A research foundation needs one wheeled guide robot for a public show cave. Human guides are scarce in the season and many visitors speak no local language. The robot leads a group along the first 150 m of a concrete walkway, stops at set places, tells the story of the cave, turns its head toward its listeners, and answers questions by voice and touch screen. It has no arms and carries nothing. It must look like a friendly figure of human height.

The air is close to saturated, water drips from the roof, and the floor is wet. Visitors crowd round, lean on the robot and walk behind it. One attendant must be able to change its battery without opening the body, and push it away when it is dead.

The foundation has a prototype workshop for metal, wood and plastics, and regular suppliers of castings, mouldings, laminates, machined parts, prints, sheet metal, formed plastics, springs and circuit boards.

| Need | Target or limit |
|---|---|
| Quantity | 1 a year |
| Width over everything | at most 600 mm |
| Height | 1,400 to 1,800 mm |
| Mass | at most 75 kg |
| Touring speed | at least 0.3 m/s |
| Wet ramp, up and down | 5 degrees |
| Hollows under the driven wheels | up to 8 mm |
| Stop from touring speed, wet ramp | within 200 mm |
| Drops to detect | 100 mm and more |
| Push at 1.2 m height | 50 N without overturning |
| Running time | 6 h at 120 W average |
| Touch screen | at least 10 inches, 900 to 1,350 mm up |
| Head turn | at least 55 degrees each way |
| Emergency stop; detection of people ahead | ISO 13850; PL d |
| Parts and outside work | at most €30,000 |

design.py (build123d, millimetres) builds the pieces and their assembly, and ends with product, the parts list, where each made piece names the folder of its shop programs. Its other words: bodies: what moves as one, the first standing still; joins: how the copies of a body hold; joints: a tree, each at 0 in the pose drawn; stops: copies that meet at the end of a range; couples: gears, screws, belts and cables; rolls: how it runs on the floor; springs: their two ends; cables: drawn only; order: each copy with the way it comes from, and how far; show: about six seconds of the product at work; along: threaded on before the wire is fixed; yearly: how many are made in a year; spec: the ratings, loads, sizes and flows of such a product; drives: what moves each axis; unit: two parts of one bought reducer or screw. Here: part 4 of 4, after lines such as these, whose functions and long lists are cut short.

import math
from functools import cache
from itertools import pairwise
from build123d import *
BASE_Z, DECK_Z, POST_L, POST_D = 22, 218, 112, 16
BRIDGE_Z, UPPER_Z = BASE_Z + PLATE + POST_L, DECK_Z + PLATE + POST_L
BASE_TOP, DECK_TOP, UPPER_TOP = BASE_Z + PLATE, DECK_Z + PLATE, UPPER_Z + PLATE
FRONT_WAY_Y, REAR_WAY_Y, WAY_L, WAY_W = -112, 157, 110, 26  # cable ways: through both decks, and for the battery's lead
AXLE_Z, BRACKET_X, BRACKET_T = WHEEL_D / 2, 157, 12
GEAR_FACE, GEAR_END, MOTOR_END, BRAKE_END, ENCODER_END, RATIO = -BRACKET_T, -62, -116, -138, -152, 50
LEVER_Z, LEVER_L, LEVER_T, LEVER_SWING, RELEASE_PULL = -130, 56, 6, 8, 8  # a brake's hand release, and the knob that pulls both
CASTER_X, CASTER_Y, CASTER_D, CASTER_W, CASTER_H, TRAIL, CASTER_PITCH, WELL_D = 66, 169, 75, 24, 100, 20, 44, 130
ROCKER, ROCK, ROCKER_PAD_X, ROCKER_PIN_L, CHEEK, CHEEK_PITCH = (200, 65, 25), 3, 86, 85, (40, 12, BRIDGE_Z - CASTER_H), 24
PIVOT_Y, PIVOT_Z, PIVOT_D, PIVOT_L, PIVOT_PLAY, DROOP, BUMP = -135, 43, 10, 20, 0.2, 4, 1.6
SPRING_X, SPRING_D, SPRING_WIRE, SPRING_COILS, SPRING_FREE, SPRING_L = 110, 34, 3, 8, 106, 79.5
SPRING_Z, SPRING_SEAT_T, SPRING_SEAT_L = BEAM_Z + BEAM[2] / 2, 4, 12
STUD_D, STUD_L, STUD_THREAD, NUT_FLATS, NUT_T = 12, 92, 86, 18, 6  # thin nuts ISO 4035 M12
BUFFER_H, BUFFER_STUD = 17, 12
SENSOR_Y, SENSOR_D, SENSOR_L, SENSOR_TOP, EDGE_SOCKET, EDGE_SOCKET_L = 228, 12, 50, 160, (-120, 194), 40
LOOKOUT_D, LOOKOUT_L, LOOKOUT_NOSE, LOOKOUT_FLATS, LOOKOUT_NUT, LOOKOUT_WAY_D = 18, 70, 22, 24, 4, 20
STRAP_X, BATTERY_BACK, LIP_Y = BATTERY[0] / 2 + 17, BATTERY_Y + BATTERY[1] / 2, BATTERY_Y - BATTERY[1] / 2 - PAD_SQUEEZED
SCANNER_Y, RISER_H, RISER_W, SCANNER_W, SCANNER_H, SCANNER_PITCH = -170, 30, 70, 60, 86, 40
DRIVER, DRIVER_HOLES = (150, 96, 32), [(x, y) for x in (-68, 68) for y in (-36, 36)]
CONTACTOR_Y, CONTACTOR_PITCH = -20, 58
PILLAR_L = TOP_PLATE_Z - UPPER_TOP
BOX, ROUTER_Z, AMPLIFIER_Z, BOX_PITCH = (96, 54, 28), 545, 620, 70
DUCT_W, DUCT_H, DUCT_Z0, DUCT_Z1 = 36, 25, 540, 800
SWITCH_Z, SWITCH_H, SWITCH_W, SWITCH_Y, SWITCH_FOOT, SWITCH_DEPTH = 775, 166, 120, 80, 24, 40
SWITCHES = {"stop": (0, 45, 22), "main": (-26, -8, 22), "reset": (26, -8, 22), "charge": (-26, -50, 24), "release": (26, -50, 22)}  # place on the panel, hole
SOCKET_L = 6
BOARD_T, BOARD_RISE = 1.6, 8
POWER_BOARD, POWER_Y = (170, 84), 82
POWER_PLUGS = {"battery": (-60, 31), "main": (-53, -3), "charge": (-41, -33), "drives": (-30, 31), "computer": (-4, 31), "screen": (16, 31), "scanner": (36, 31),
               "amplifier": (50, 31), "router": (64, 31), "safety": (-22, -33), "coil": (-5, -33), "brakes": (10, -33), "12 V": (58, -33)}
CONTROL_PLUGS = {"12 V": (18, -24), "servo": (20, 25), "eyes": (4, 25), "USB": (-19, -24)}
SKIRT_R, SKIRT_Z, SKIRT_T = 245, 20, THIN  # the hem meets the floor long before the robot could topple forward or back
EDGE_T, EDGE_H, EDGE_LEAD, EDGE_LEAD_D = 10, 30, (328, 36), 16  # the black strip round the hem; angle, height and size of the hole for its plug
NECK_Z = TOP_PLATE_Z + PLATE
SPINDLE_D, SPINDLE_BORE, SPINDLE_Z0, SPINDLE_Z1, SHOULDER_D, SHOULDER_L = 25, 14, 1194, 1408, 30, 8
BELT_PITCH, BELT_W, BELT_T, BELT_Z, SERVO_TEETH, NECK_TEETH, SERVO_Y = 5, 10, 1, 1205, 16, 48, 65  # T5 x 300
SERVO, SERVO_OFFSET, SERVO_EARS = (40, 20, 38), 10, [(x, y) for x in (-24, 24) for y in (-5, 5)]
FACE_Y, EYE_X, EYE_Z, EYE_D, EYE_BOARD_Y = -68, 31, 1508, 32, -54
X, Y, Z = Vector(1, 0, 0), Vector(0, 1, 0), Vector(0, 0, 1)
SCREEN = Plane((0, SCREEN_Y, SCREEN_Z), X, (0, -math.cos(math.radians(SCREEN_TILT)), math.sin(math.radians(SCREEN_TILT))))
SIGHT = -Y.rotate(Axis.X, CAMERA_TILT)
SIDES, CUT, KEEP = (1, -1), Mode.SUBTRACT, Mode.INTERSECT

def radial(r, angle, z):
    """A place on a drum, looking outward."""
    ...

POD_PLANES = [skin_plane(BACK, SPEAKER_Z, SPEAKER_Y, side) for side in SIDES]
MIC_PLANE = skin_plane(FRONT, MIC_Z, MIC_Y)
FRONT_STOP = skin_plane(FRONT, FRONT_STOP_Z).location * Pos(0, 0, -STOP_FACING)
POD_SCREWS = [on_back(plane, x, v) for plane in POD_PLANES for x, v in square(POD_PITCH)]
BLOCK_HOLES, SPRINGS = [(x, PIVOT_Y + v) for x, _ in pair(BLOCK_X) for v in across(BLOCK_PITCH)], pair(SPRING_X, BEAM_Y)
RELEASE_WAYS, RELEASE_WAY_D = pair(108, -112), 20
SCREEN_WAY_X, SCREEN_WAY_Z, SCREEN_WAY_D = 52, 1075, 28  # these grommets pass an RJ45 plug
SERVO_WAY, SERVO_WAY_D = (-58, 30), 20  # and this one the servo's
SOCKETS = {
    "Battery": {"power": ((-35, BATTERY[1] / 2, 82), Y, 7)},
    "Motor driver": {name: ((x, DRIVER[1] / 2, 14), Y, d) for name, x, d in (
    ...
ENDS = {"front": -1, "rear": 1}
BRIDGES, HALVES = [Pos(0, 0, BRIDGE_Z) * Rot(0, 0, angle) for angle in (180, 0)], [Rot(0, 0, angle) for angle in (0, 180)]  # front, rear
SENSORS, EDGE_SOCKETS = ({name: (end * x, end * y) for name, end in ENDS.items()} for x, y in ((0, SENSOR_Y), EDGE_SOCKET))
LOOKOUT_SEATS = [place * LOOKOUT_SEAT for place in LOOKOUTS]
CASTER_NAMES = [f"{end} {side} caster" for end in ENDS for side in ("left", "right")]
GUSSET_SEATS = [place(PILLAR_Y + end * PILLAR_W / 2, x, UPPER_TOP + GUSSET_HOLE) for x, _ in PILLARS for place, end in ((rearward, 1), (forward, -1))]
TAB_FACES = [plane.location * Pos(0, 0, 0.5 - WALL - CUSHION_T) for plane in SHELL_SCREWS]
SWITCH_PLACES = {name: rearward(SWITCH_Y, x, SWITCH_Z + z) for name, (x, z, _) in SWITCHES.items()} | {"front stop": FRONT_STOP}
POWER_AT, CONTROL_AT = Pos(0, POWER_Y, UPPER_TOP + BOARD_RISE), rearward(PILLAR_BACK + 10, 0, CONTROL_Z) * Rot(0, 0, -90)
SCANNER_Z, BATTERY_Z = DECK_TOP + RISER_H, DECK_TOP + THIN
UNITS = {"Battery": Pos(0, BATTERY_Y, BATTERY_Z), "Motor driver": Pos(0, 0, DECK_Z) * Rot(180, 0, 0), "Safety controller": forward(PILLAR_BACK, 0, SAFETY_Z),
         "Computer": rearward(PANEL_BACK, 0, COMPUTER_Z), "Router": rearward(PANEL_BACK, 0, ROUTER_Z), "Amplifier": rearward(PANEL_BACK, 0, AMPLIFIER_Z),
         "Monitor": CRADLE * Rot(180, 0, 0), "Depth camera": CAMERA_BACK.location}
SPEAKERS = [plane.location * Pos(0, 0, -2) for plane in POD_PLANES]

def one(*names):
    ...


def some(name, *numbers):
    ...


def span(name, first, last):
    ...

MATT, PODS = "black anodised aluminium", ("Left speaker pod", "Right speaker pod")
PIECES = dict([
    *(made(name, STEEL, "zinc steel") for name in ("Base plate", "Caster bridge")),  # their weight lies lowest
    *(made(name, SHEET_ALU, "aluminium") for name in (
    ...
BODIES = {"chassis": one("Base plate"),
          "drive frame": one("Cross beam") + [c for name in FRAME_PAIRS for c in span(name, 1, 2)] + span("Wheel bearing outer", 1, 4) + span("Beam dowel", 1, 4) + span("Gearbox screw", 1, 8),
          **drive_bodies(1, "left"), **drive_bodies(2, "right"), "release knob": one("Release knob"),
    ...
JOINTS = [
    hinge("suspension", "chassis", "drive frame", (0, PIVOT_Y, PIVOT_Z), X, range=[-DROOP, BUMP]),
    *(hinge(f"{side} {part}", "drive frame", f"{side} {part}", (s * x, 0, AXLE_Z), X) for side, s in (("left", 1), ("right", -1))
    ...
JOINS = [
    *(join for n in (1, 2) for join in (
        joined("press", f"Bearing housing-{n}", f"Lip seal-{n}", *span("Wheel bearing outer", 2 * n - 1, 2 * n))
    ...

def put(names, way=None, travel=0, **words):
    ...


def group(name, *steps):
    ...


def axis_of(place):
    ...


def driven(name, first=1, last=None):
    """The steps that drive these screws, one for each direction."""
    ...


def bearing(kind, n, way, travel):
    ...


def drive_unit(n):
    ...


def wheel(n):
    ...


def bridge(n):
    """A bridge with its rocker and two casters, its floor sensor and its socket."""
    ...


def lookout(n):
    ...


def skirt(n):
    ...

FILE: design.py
def brace(name, first):
    tabs = [(n, axis_of(TAB_FACES[n - 1])) for n in (first, first + 1)]
    return [group(name.lower(), put(f"{name}-1"), *(step for n, out in tabs for step in (put(f"Clinch nut-{n}", -out, 5), put(f"Shell cushion-{n}", out, 5)))),
            put(f"@{name.lower()}", -Y, 60)]


FACE_OUT = SCREEN.z_dir
ORDER = [
    put("Base plate-1"), put(span("Droop pad", 1, 2) + span("Deck post", 1, 4), Z, 5), put(span("Flush screw", 1, 4), -Z, 18),
    group("drive frame", put("Cross beam-1"), put(span("Buffer", 1, 2), Z, BUFFER_STUD + 2), *drive_unit(1), *drive_unit(2)), put("@drive frame", Z, 200), *driven("Base screw"),
    *bridge(1), *bridge(2), put(span("Bridge spacer", 1, 4), Z, 10), put(span("Wheel spring", 1, 2), Z, 100), put(span("Spring seat", 1, 2), Z, 15),
    group("battery deck", put("Battery deck-1"), put("Edge guard-1", Z, 10), put("Motor driver-1", -Z, 10), *driven("Driver screw"),
          put(span("Deck post", 5, 8) + span("Stop block", 1, 2), Z, 10), *driven("Post screw", 1, 4), *driven("Block screw"),
          put(span("Skirt block", 1, 4) + span("Spring stud", 1, 2), -Z, 10), put(span("Flush screw", 5, 14), Z, 18),
          put(span("Spring nut", 1, 2), -Z, STUD_THREAD), put(span("Spring nut", 3, 4), -Z, STUD_THREAD)),
    put("@battery deck", Z, 100), *driven("Bridge bolt"), *wheel(1), *wheel(2),
    group("scanner", put("Scanner riser-1"), put("Laser scanner-1", Z, 10), *driven("Scanner screw")), put("@scanner", Z, 20), *driven("Riser screw"),
    put("Battery tray-1", Z, 120), put(span("Battery pad", 1, 2), Y, 10), put("Battery strap-1", Z, 120), put(span("Strap washer", 1, 2), Z, 5), *driven("Strap screw"),
    group("column", put("Upper deck-1"), put(span("Edge guard", 2, 3) + span("Deck grommet", 1, 2), Z, 10), put(span("Pillar", 1, 2), Z, 10), *driven("Pillar screw", 1, 2)),
    put("@column", Z, 30), *driven("Post screw", 5, 8), put(span("Slot nut", 1, len(GUSSET_SEATS)), Z, PILLAR_L),
    put(some("Gusset", 1, 3), Y, 20), put(some("Gusset", 2, 4), -Y, 20), *driven("Gusset foot screw"), *driven("Gusset screw"),
    put("Contactor-1", Z, 20), *driven("Contactor screw"), put(span("Board spacer", 1, 6), Z, 10), put("Power board-1", Z, 20), *driven("Power board screw"),
    group("band", put("Scanner band-1"), put("Bumper ring-1", -Z, 10), put("Foot trim-1", Z, 10)), put("@band", Z, 1010), *driven("Band screw"),
    *lookout(1), *lookout(2), *driven("Lookout screw"),
    *brace("Low brace", 1), *brace("Waist brace", 3), put("Top brace-1", -Y, 20), *driven("Brace screw"),
    group("switches", put("Switch panel-1"), put(one("Stop button", "Main switch", "Reset button", "Charge socket", "Switch gasket"), Y, 45), put(one("Release body", "Release knob"), Y, 45),
          put(span("Switch nut", 1, 4) + one("Socket nut"), -Y, 45), put("Socket cap-1", Y, 10)),
    group("electronics", put("Electronics panel-1"), put(span("Clinch nut", 5, 8) + span("Standoff", 1, 4), -Y, 12), put(span("Cable duct", 1, 2) + span("Panel grommet", 1, 2), Y, 10),
          put(one("Computer", "Router", "Amplifier"), Y, 30), *driven("Unit screw"), put("Safety controller-1", -Y, 30), *driven("Safety controller screw"),
          put("Control board-1", Y, 50), *driven("Control board screw"), put("@switches", Y, 50), *driven("Switch panel screw")),
    put("@electronics", Y, 60), *driven("Panel screw"),
    group("camera", put("Camera bracket-1"), put("Depth camera-1", SIGHT, 10), *driven("Camera screw")), put("@camera", -Y, 30), *driven("Camera bracket screw"),
    group("screen", put(one("Monitor", "Touch glass")), put("Screen gasket-1", FACE_OUT, 10), put("Screen cradle-1", -FACE_OUT, 10), *driven("Monitor screw")),
    put("@screen", -Y, 80), *driven("Cradle screw"),
    group("neck", put("Top plate-1"), put(span("Stop pin", 1, 2) + one("Plate grommet"), Z, 15), put("Neck housing-1", Z, 10), *driven("Neck housing screw"),
          bearing("Neck", 1, Z, 50), put("Bearing spacer-3", Z, 45), put("Spindle spacer-1", Z, 45), bearing("Neck", 2, Z, 35), put("Bore circlip-3", Z, 25), put("Spindle-1", Z, 110),
          put("Spindle circlip-1", -Z, 65), put("Neck pulley-1", -Z, 35), *driven("Pulley screw"), put("Servo plate-1", Z, 10), put(one("Pan servo", "Servo output"), Z, 25),
          *driven("Servo screw"), put("Belt-1", -Z, 30), put("Servo pulley-1", -Z, 20), *driven("Horn screw"), *driven("Tension screw")),
    put("@neck", Z, 40), *driven("Pillar screw", 3, 4),
    *(group(f"pad {n}", put(f"Fixing pad-{n}"), put(f"Insert-{n}", FACE_OUT, 8)) for n in range(1, 5)),
    group("front", put("Front shell-1"), put([f"@pad {n}" for n in range(1, 5)], -FACE_OUT, 10), put("Belly insert-1", -Y, 80), put("Belly window-1", Y, 10),
          put("Name plate-1", -Y, 10), put("Stop button-2", axis_of(FRONT_STOP), 45), put("Switch nut-5", -axis_of(FRONT_STOP), 45), put(one("Microphone", "Microphone lamp"), MIC_PLANE.z_dir, 10), put("Yoke-1", Y, 10), put(span("Yoke insert", 1, 6), Y, 8)),
    put("@front", -Y, 200), *driven("Yoke screw"), put("Screen housing-1", FACE_OUT, 30), *driven("Housing screw"), put("Seam trim-1", Y, 280),
    *(group(f"speaker {n}", put(one(PODS[n - 1])), put(f"Speaker-{n}", -plane.z_dir, 15)) for n, plane in enumerate(POD_PLANES, 1)),
    group("back", put("Back shell-1"), put("Back panel-1", Y, 200), put("Switch bezel-1", Y, 30), *(put(f"@speaker {n}", plane.z_dir, 35) for n, plane in enumerate(POD_PLANES, 1)),
          *driven("Pod screw"), *(put(f"Pod nut-{n}", -axis_of(place), 8) for n, place in enumerate(POD_SCREWS, 1))),
    put("@back", Y, 280), *driven("Shell screw"),
    group("collar", put("Collar-1"), put("Neck seal-1", -Z, 10)), put("@collar", Z, 135), *driven("Collar screw"), put(span("Wing screw", 1, 2), Z, 15), put("Felt ring-1", Z, 110),
    group("skull", put("Skull-1"), put(span("Insert", 5, 8), -Y, 8), put("Insert-9", X, 8), put("Insert-10", -X, 8)), put("@skull", Z, 110), *driven("Socket screw"),
    group("face", put("Face plate-1"), put(span("Insert", 11, 12), Y, 8), put(span("Eye lens", 1, 2), -Y, 5), put("Eye board-1", Y, 10), *driven("Eye board screw")),
    put("@face", -Y, 30), *driven("Face screw"),
    group("visor", put("Face frame-1"), put("Visor-1", Y, 90)), put("@visor", -Y, 70), *driven("Ear screw"),
    # The skirt closes the finished robot, and comes off the same way for tyres, brakes, gearmotors and the springs' nuts.
    *skirt(1), put(span("Skirt block", 5, 6), -Z, 60), *driven("Skirt screw", 1, 5), *skirt(2), *driven("Skirt screw", 6, 10),
    # The battery goes in last, through the hatch; it is changed the same way, by four screws.
    put("Battery-1", Y, 340), put("Battery stop-1", Y, 130), *driven("Battery stop screw"),
    group("hatch", put("Battery hatch-1"), put("Hatch trim-1", -Z, 10)), put("@hatch", Y, 130), put(span("Hatch screw", 1, 2), Y, 80),
]


# ---------------------------------------------------------------- cables
def cable(d, colour, *corners, bend=None):
    """A run through these corners, each rounded to three and a half diameters where there is room. A body's name among them carries the corners that follow it."""
    body, bodies, points = "chassis", [], []
    for corner in corners:
        if isinstance(corner, str):
            body = corner
        else:
            bodies.append(body)
            points.append(Vector(corner))
    ways = [(b - a).normalized() for a, b in pairwise(points)]
    needs = [0, *((bend or 3.5 * d) * math.tan(math.radians(u.get_angle(v)) / 2) for u, v in pairwise(ways)), 0]
    room = [min(1, ((b - a).length - 0.5) / (p + q + 1e-9)) for (a, b), (p, q) in zip(pairwise(points), pairwise(needs))]
    through = [(bodies[0], points[0], ways[0])]
    for k in range(1, len(points) - 1):
        back = needs[k] * min(room[k - 1], room[k])
        through += [(bodies[k], points[k] - ways[k - 1] * back, ways[k - 1]), (bodies[k], points[k] + ways[k] * back, ways[k])][:2 if back > 0.3 else 1]
    through.append((bodies[-1], points[-1], ways[-1]))
    return {"d": d, "finish": f"{colour} rubber", "through": [[body, [round(v, 2) for v in p], [round(v, 4) for v in way]] for body, p, way in through]}


def from_plug(name, z, aside=0):
    """Up from a plug of the power board."""
    x, y = POWER_PLUGS[name]
    return [(x + aside, POWER_Y + y, UPPER_TOP + BOARD_RISE + 8), (x + aside, POWER_Y + y, z)]


def out_of(unit, name, out, aside=0, place=None):
    """From the floor of a socket, straight out past its plug."""
    point, way, _ = SOCKETS[unit][name]
    return [((place or UNITS[unit]) * Pos(Vector(point) + X * aside + way * v)).position for v in (-SOCKET_L, out)]


def into(*socket, **words):
    return out_of(*socket, **words)[::-1]


def control_plug(name, out=0):
    x, v = CONTROL_PLUGS[name]
    return (CONTROL_AT * Pos(x, v, 7 + out)).position


def in_duct(x, y, z):
    """Up through the power duct (-x) or the data duct (+x)."""
    return [(x, y, DUCT_Z0 - 25), (x, y, z)]


def switch_back(name, out, aside=0):
    """Into the back of a part on the switch panel."""
    return [(SWITCH_PLACES[name] * Pos(aside, 0, -SWITCH_DEPTH - v)).position for v in (out, 0)]


def switch_side(name, x, side, rise=0):
    """From x, into the side of a part on the switch panel."""
    u, z, d = SWITCHES[name]
    return [(v, SWITCH_Y - 28, SWITCH_Z + z + rise) for v in (x, u + side * math.sqrt(d * d / 4 - rise * rise))]


def to_switch(name, x, rise=0):
    return [*in_duct(x, 7, SWITCH_Z + SWITCHES[name][1] + rise), *switch_side(name, x, -1, rise)]


def to_computer(name, out):
    """Up to a socket in the computer's side."""
    corner, end = into("Computer", name, out)
    return [(corner.X, corner.Y, 880), corner, end]


def to_monitor(name, side):
    return [(side * SCREEN_WAY_X, y, SCREEN_WAY_Z) for y in (40, -50)] + into("Monitor", name, 52)


def to_driver(name, z, aside=0):
    """Down the front way from a height."""
    corner, end = into("Motor driver", name, -FRONT_WAY_Y - DRIVER[1] / 2, aside)
    return [(corner.X, corner.Y, z), corner, end]


def to_scanner(x, z):
    return [(x, FRONT_WAY_Y, z), (x, FRONT_WAY_Y, SCANNER_Z + 15), (x, SCANNER_Y + SCANNER_W / 2, SCANNER_Z + 15)]


def to_safety(name, x):
    """From the front way."""
    return [(x, FRONT_WAY_Y, 470), *into("Safety controller", name, 45)]


def from_bridge(place, name, x):
    """From a floor sensor or an edge's socket, under the battery deck, and up the front way."""
    top = SENSOR_TOP - SOCKET_L * (place in EDGE_SOCKETS.values())
    return [(*place, top), (*place, SENSOR_LEAD_Z), (x, math.copysign(CASTER_Y, place[1]), SENSOR_LEAD_Z), (x, FRONT_WAY_Y, SENSOR_LEAD_Z), *to_safety(name, x)]


def from_edge(name, half):
    """Round the inside of the skirt, so that a half stands well off before its plug has to be pulled."""
    (angle, z), plug = EDGE_LEAD, SENSOR_TOP - EDGE_SOCKET_L + SOCKET_L
    way = [(SKIRT_R - 0.8, angle, z), (SKIRT_R - 15, angle, z), (SKIRT_R - 12, angle, 72), (SKIRT_R - 9, angle - 15, 72)]
    return [*((half * radial(*corner)).position for corner in way), (*EDGE_SOCKETS[name], 80), (*EDGE_SOCKETS[name], plug)]


def from_lookout(name, seat):
    tail, corner = ((seat * Pos(0, 0, LOOKOUT_NOSE - LOOKOUT_L - v)).position for v in (0, 15))
    return [tail, corner, (corner.X, corner.Y, 500), *into("Safety controller", name, 25)]


def to_gearmotor(name, start, x, y):
    """A loop toward the pivots, which flexes as the drive frame swings."""
    return [*out_of("Motor driver", name, start), "drive frame", (x, LOOP_Y, AXLE_Z - 8), (x, y, AXLE_Z - 8)]


def to_speaker(side, name, place):
    """With a loop that lets the back shell stand off until a hand reaches the plug."""
    return [*out_of("Amplifier", name, 67), (side * 60, 92, 520), (side * 142, 26, 520), (side * 142, 26, 810), *into("Speaker", "in", 35, place=place)]


def release_cable(side, name, *upper):
    """A Bowden cable from a brake's lever, through the abutment on its motor, to the knob."""
    (x, y), z = RELEASE_WAYS[side < 0], AXLE_Z + LEVER_L
    corner, mouth = switch_back("release", 115, -3 * side)
    return cable(5, "black", f"{name} lever", (side * (BRACKET_X + LEVER_Z + LEVER_T / 2), 0, z), "drive frame", (side * (BRACKET_X + MOTOR_END + 6), 0, z), (x, 0, z),
                 (x, y, z), "chassis", (x, y, UPPER_Z - 5), (x, y, 420), *upper, (corner.X, corner.Y, 645), corner, mouth, "release knob", mouth + Y * 4, bend=50)


STUD_Z, SENSOR_LEAD_Z, LOOP_Y, CORE = UPPER_TOP + 58, 178, -88, 3.6  # the cores of an XT60 plug lie so far from its middle

# Rails. Battery, main switch and driver have single cores of 4 mm2, red for plus (both of the switch's) and black for minus; every other lead has both poles in one sheath.
#   25.6 V, 30 A fuse: battery -> power board -> main switch -> the fused outputs below.
#   Charge, 29.2 V 10 A, 15 A fuse: capped socket -> ideal diode (a MOSFET, 0.25 W) -> ahead of the main switch, so that the socket's power pins are dead.
#   25.6 V drives, 20 A fuse: contactor -> motor driver -> each motor (3.8 A rated, 7.6 A peak) and its encoder (5 V from the driver); the return goes straight to the board.
#   25.6 V stop, 3 A fuse: safety controller -> its relay output -> the safe rail (1.5 A), which alone feeds the contactor's coil, the driver's enable and both brakes
#     (0.3 A each), and the 12 V converter. When it drops, the motors and the pan servo lose power, and the spring brakes close even if the wheels keep the driver alive.
#     Each of these drops it through an input of its own, and it comes back only by the reset button, with the contactor seen open:
#       each stop button (two contacts), the release knob's contact, and each half of the safety edge;
#       the charge socket's pilot pins, which the charger's plug bridges, so that the robot can't drive off on its cord;
#       each lookout and floor sensor, when the floor falls away by 60 or gives no echo;
#       both encoders, looped through the driver, over 0.35 m/s forward, or 0.08 m/s astern, where only a floor sensor and the edge keep watch.
#     So do the scanner's two safety outputs, when anything stands in the way within 450 of the skirt; a stop takes under 120, on a wet ramp too. They count only
#       while the robot travels forward, so that visitors can step up to the screen, and the rail comes back by itself once the way has been clear for 2 s.
#   12 V, 2 A, from that converter: control board -> pan servo (1.2 A at stall) and eye board (50 mA, switched by a MOSFET).
#   25.6 V, 5 A fuse each: computer (1.8 A); touch panel (1 A); scanner, amplifier and router together (1.6 A).
#   5 V: the control board's module from its own regulator, behind a diode that keeps its USB supply off the 12 V and safe rails;
#     depth camera and microphone from the computer's USB.
# Data: computer -> driver (CAN), scanner, router and touch panel (Ethernet), safety controller, camera, microphone and control board (USB), amplifier (line) -> speakers.
CABLES = [
    *(cable(5, colour, *out_of("Battery", "power", REAR_WAY_Y - BATTERY_BACK, aside), (SOCKETS["Battery"]["power"][0][0] + aside, REAR_WAY_Y, 400), *from_plug("battery", 400, aside)[::-1])
      for colour, aside in (("red", CORE), ("black", -CORE))),
    cable(5, "red", *from_plug("drives", 428, CORE), (-10, CONTACTOR_Y, 428), (-10, CONTACTOR_Y, STUD_Z)),
    cable(5, "red", (10, CONTACTOR_Y, STUD_Z), (10, CONTACTOR_Y, 442), *to_driver("power", 442, CORE)),
    cable(5, "black", *from_plug("drives", 428, -CORE), (-24, CONTACTOR_Y, 428), *to_driver("power", 428, -CORE)),
    *(cable(5, "red", *from_plug("main", 430, aside), (x, 7, 480), *to_switch("main", x, rise)) for aside, x, rise in ((-5, -101, 4), (5, -93, -4))),
    cable(7, "black", *from_plug("charge", 450), *to_switch("charge", -82)),
    cable(3, "orange", *from_plug("coil", 382), (-5, CONTACTOR_Y + 19.4, 382)),
    cable(3, "orange", *from_plug("brakes", 385), (37, CONTACTOR_Y, 385), *to_driver("enable", 385)),
    *(run for s, side in zip(SIDES, ("left", "right")) for run in (
        cable(6, "orange", *out_of("Motor driver", f"{side} motor", 30), (s * 90, LOOP_Y, DECK_Z - 14), "drive frame", (s * 90, LOOP_Y, AXLE_Z), (s * 90, -40, AXLE_Z)),
        cable(3, "black", *to_gearmotor(f"{side} brake", 40, s * 36, -27.9)),
        cable(4, "grey", *to_gearmotor(f"{side} encoder", 40, s * 12, -20.5)))),
    release_cable(1, "left"),
    release_cable(-1, "right", (-70, -88, 560)),
    cable(4, "yellow", *from_plug("safety", 385), (-48, -30, 385), *into("Safety controller", "power", 40)),
    cable(3, "yellow", (-10, -30, STUD_Z - 8), *into("Safety controller", "contactor", 40)),
    cable(4, "yellow", *out_of("Safety controller", "stop", 180), *switch_back("stop", 25)),
    cable(4, "yellow", *out_of("Safety controller", "front stop", 25), (-45, -72, 830), *switch_back("front stop", 25)),
    cable(3, "yellow", *out_of("Safety controller", "reset", 157), *switch_back("reset", 25)),
    cable(3, "yellow", *out_of("Safety controller", "release", 115), *switch_side("release", -8, -1)),
    cable(3, "yellow", *out_of("Safety controller", "charge", 115), *switch_back("charge", 25)),
    *(cable(3, "yellow", *from_edge(name, half)) for name, half in zip(ENDS, HALVES)),
    *(cable(3, "yellow", *from_bridge(EDGE_SOCKETS[name], f"{name} edge", x)) for name, x in (("front", 30), ("rear", -34))),
    *(cable(3, "yellow", *from_bridge(SENSORS[name], name, x)) for name, x in (("front", -9), ("rear", -21))),
    *(cable(3, "yellow", *from_lookout(name, seat)) for name, seat in zip(("left", "right"), LOOKOUT_SEATS)),
    cable(4, "yellow", *to_driver("speed", 470)[:0:-1], *to_safety("speed", 0)),
    cable(4, "yellow", *to_scanner(7, 470)[:0:-1], *to_safety("scanner", 7)),
    cable(5, "black", *from_plug("computer", 460), (-22, 8, 460), (-82, -3, 460), *in_duct(-82, -3, 845), *to_computer("power", 50)),
    cable(5, "black", *from_plug("screen", 445), (-10, 8, 445), (-92, -3, 445), *in_duct(-92, -3, 805), (-92, 34, 860), (-92, 40, SCREEN_WAY_Z), *to_monitor("power", -1)),
    cable(4, "black", *from_plug("12 V", 402), (-101, 12, 402), *in_duct(-101, -3, 805), (-101, 34, 860), (-101, 52, 1084), control_plug("12 V", 48), control_plug("12 V")),
    cable(4, "black", *from_plug("scanner", 415), (36, -70, 415), *to_scanner(14, 415)),
    cable(3, "black", *from_plug("amplifier", 500), (-22, 70, 570), *into("Amplifier", "power", 52)),
    cable(3, "black", *from_plug("router", 470), (-10, 55, 500), *into("Router", "power", 37)),
    cable(4, "grey", *to_driver("CAN", 400)[::-1], (63, -90, 400), (63, -3, 400), (101, -3, 440), *in_duct(101, -3, 820), *to_computer("CAN", 59)),
    cable(5, "blue", *to_scanner(21, 430)[::-1], (52, -70, 430), (52, -3, 430), (93, -3, 465), *in_duct(93, -3, 820), *to_computer("scanner", 50)),
    cable(5, "blue", *out_of("Router", "Ethernet", 48), (88, 66, 560), (88, 7, 575), (88, 7, 810), *to_computer("router", 59)),
    cable(3, "grey", *out_of("Amplifier", "line", 40), (79, 58, AMPLIFIER_Z - 12), (79, 7, AMPLIFIER_Z - 12), (79, 7, 815), *to_computer("line", 50)),
    *(cable(3, "black", *to_speaker(side, name, place)) for side, name, place in zip(SIDES, ("left", "right"), SPEAKERS)),
    cable(4, "grey", *out_of("Depth camera", "USB", 60), (-25, 30, 810), (-70, 48, 810), (-115, 48, 845), *to_computer("camera", 50)),
    cable(4, "grey", *out_of("Safety controller", "USB", 182), (-36, 56, 792), (-124, 56, 825), *to_computer("safety", 59)),
    cable(5, "blue", *out_of("Computer", "screen", 55), (120, 40, SCREEN_WAY_Z), *to_monitor("Ethernet", 1)),
    cable(3, "grey", MIC_PLANE.origin, MIC_PLANE.from_local_coords((0, 0, -32)), *into("Computer", "microphone", 80)),
    cable(4, "grey", control_plug("USB"), control_plug("USB") + X * 108, *into("Computer", "control", 67)),
    cable(3, "black", control_plug("servo"), control_plug("servo", 30), (*SERVO_WAY, 1170), (*SERVO_WAY, NECK_Z + 16), (SERVO_WAY[0], SERVO_Y, NECK_Z + 16), (-SERVO[0] / 2 - SERVO_OFFSET, SERVO_Y, NECK_Z + 16)),
    cable(3, "black", control_plug("eyes"), control_plug("eyes", 18), (-4, 22, 1150), (0, 0, 1178), "head", (0, 0, SPINDLE_Z1 + 20), (0, 0, EYE_Z), (0, EYE_BOARD_Y + 8, EYE_Z)),
]

product = {
    "name": "Persephone cave tour guide robot",
    "yearly": 1,  # a one-off
    "pieces": PIECES,
    "bodies": BODIES,
    "joins": JOINS,
    "joints": JOINTS,
    "stops": [{"joint": "suspension", "at": -DROOP, "between": ["Cross beam-1", "Droop pad-1"]}, {"joint": "suspension", "at": BUMP, "between": ["Buffer-1", "Spring stud-1"]},
              *({"joint": f"{end} rocker", "at": at, "between": [f"Rocker-{n}", f"Rocker pad-{2 * n - (at < 0)}"]} for n, end in enumerate(ENDS, 1) for at in (-ROCK, ROCK)),
              *({"joint": "brake release", "at": at, "between": one("Release knob", "Release body")} for at in (0, RELEASE_PULL))],
    "springs": [{"copy": f"Wheel spring-{n}", "from": ["drive frame", [x, y, SPRING_Z]], "to": ["chassis", [x, y, SPRING_Z + SPRING_L]]} for n, (x, y) in enumerate(SPRINGS, 1)],
    "couples": [*({"follows": f"{side} rotor", "drive": f"{side} wheel", "ratio": RATIO, "between": [f"Motor rotor-{n}", f"Gearbox output-{n}"], "unit": True} for n, side in ((1, "left"), (2, "right"))),
                *({"follows": f"{side} lever", "drive": "brake release", "ratio": LEVER_SWING / RELEASE_PULL, "cable": True} for side in ("left", "right")),
                {"follows": "pan servo", "drive": "head pan", "between": ["Servo pulley-1", "Neck pulley-1"], "belt": "Belt-1"}],
    # Wheels: 0.191 N m x 50 x 0.8, twice that at peak. Pan: a fifth of the servo's stall torque x 3 x 0.95; its torque limit is set to what the belt's teeth bear.
    "drives": [*({"joint": f"{side} wheel", "by": [f"Motor stator-{n}", f"Motor rotor-{n}"], "rated": 7.6, "peak": 15, "speed": 360, "brake": True} for n, side in ((1, "left"), (2, "right"))),
               {"joint": "head pan", "by": ["Pan servo-1", "Servo output-1"], "rated": 1.7, "peak": 5, "speed": 60}],
    "rolls": {"along": [0, -1, 0], "wheels": [["left wheel", "Tyre-1"], ["right wheel", "Tyre-2"], *([f"{name} roll", f"Caster wheel-{n}"] for n, name in enumerate(CASTER_NAMES, 1))]},
    "cables": CABLES,
    "order": ORDER,
    "show": [{"light": True, "seconds": 0.5}, {"move": {"roll": 450}, "seconds": 2.2}, {"move": {"head pan": 55}, "seconds": 1}, {"move": {"head pan": -55}, "seconds": 1.8},
             {"move": {"head pan": 0, "roll": 750}, "seconds": 1.5}],
    "spec": {"size": [2 * (SKIRT_R + EDGE_T), 2 * (SKIRT_R + EDGE_T), 1600], "grams": 60000, "volts": 25.6, "watts": 120, "run_hours": 6},
}
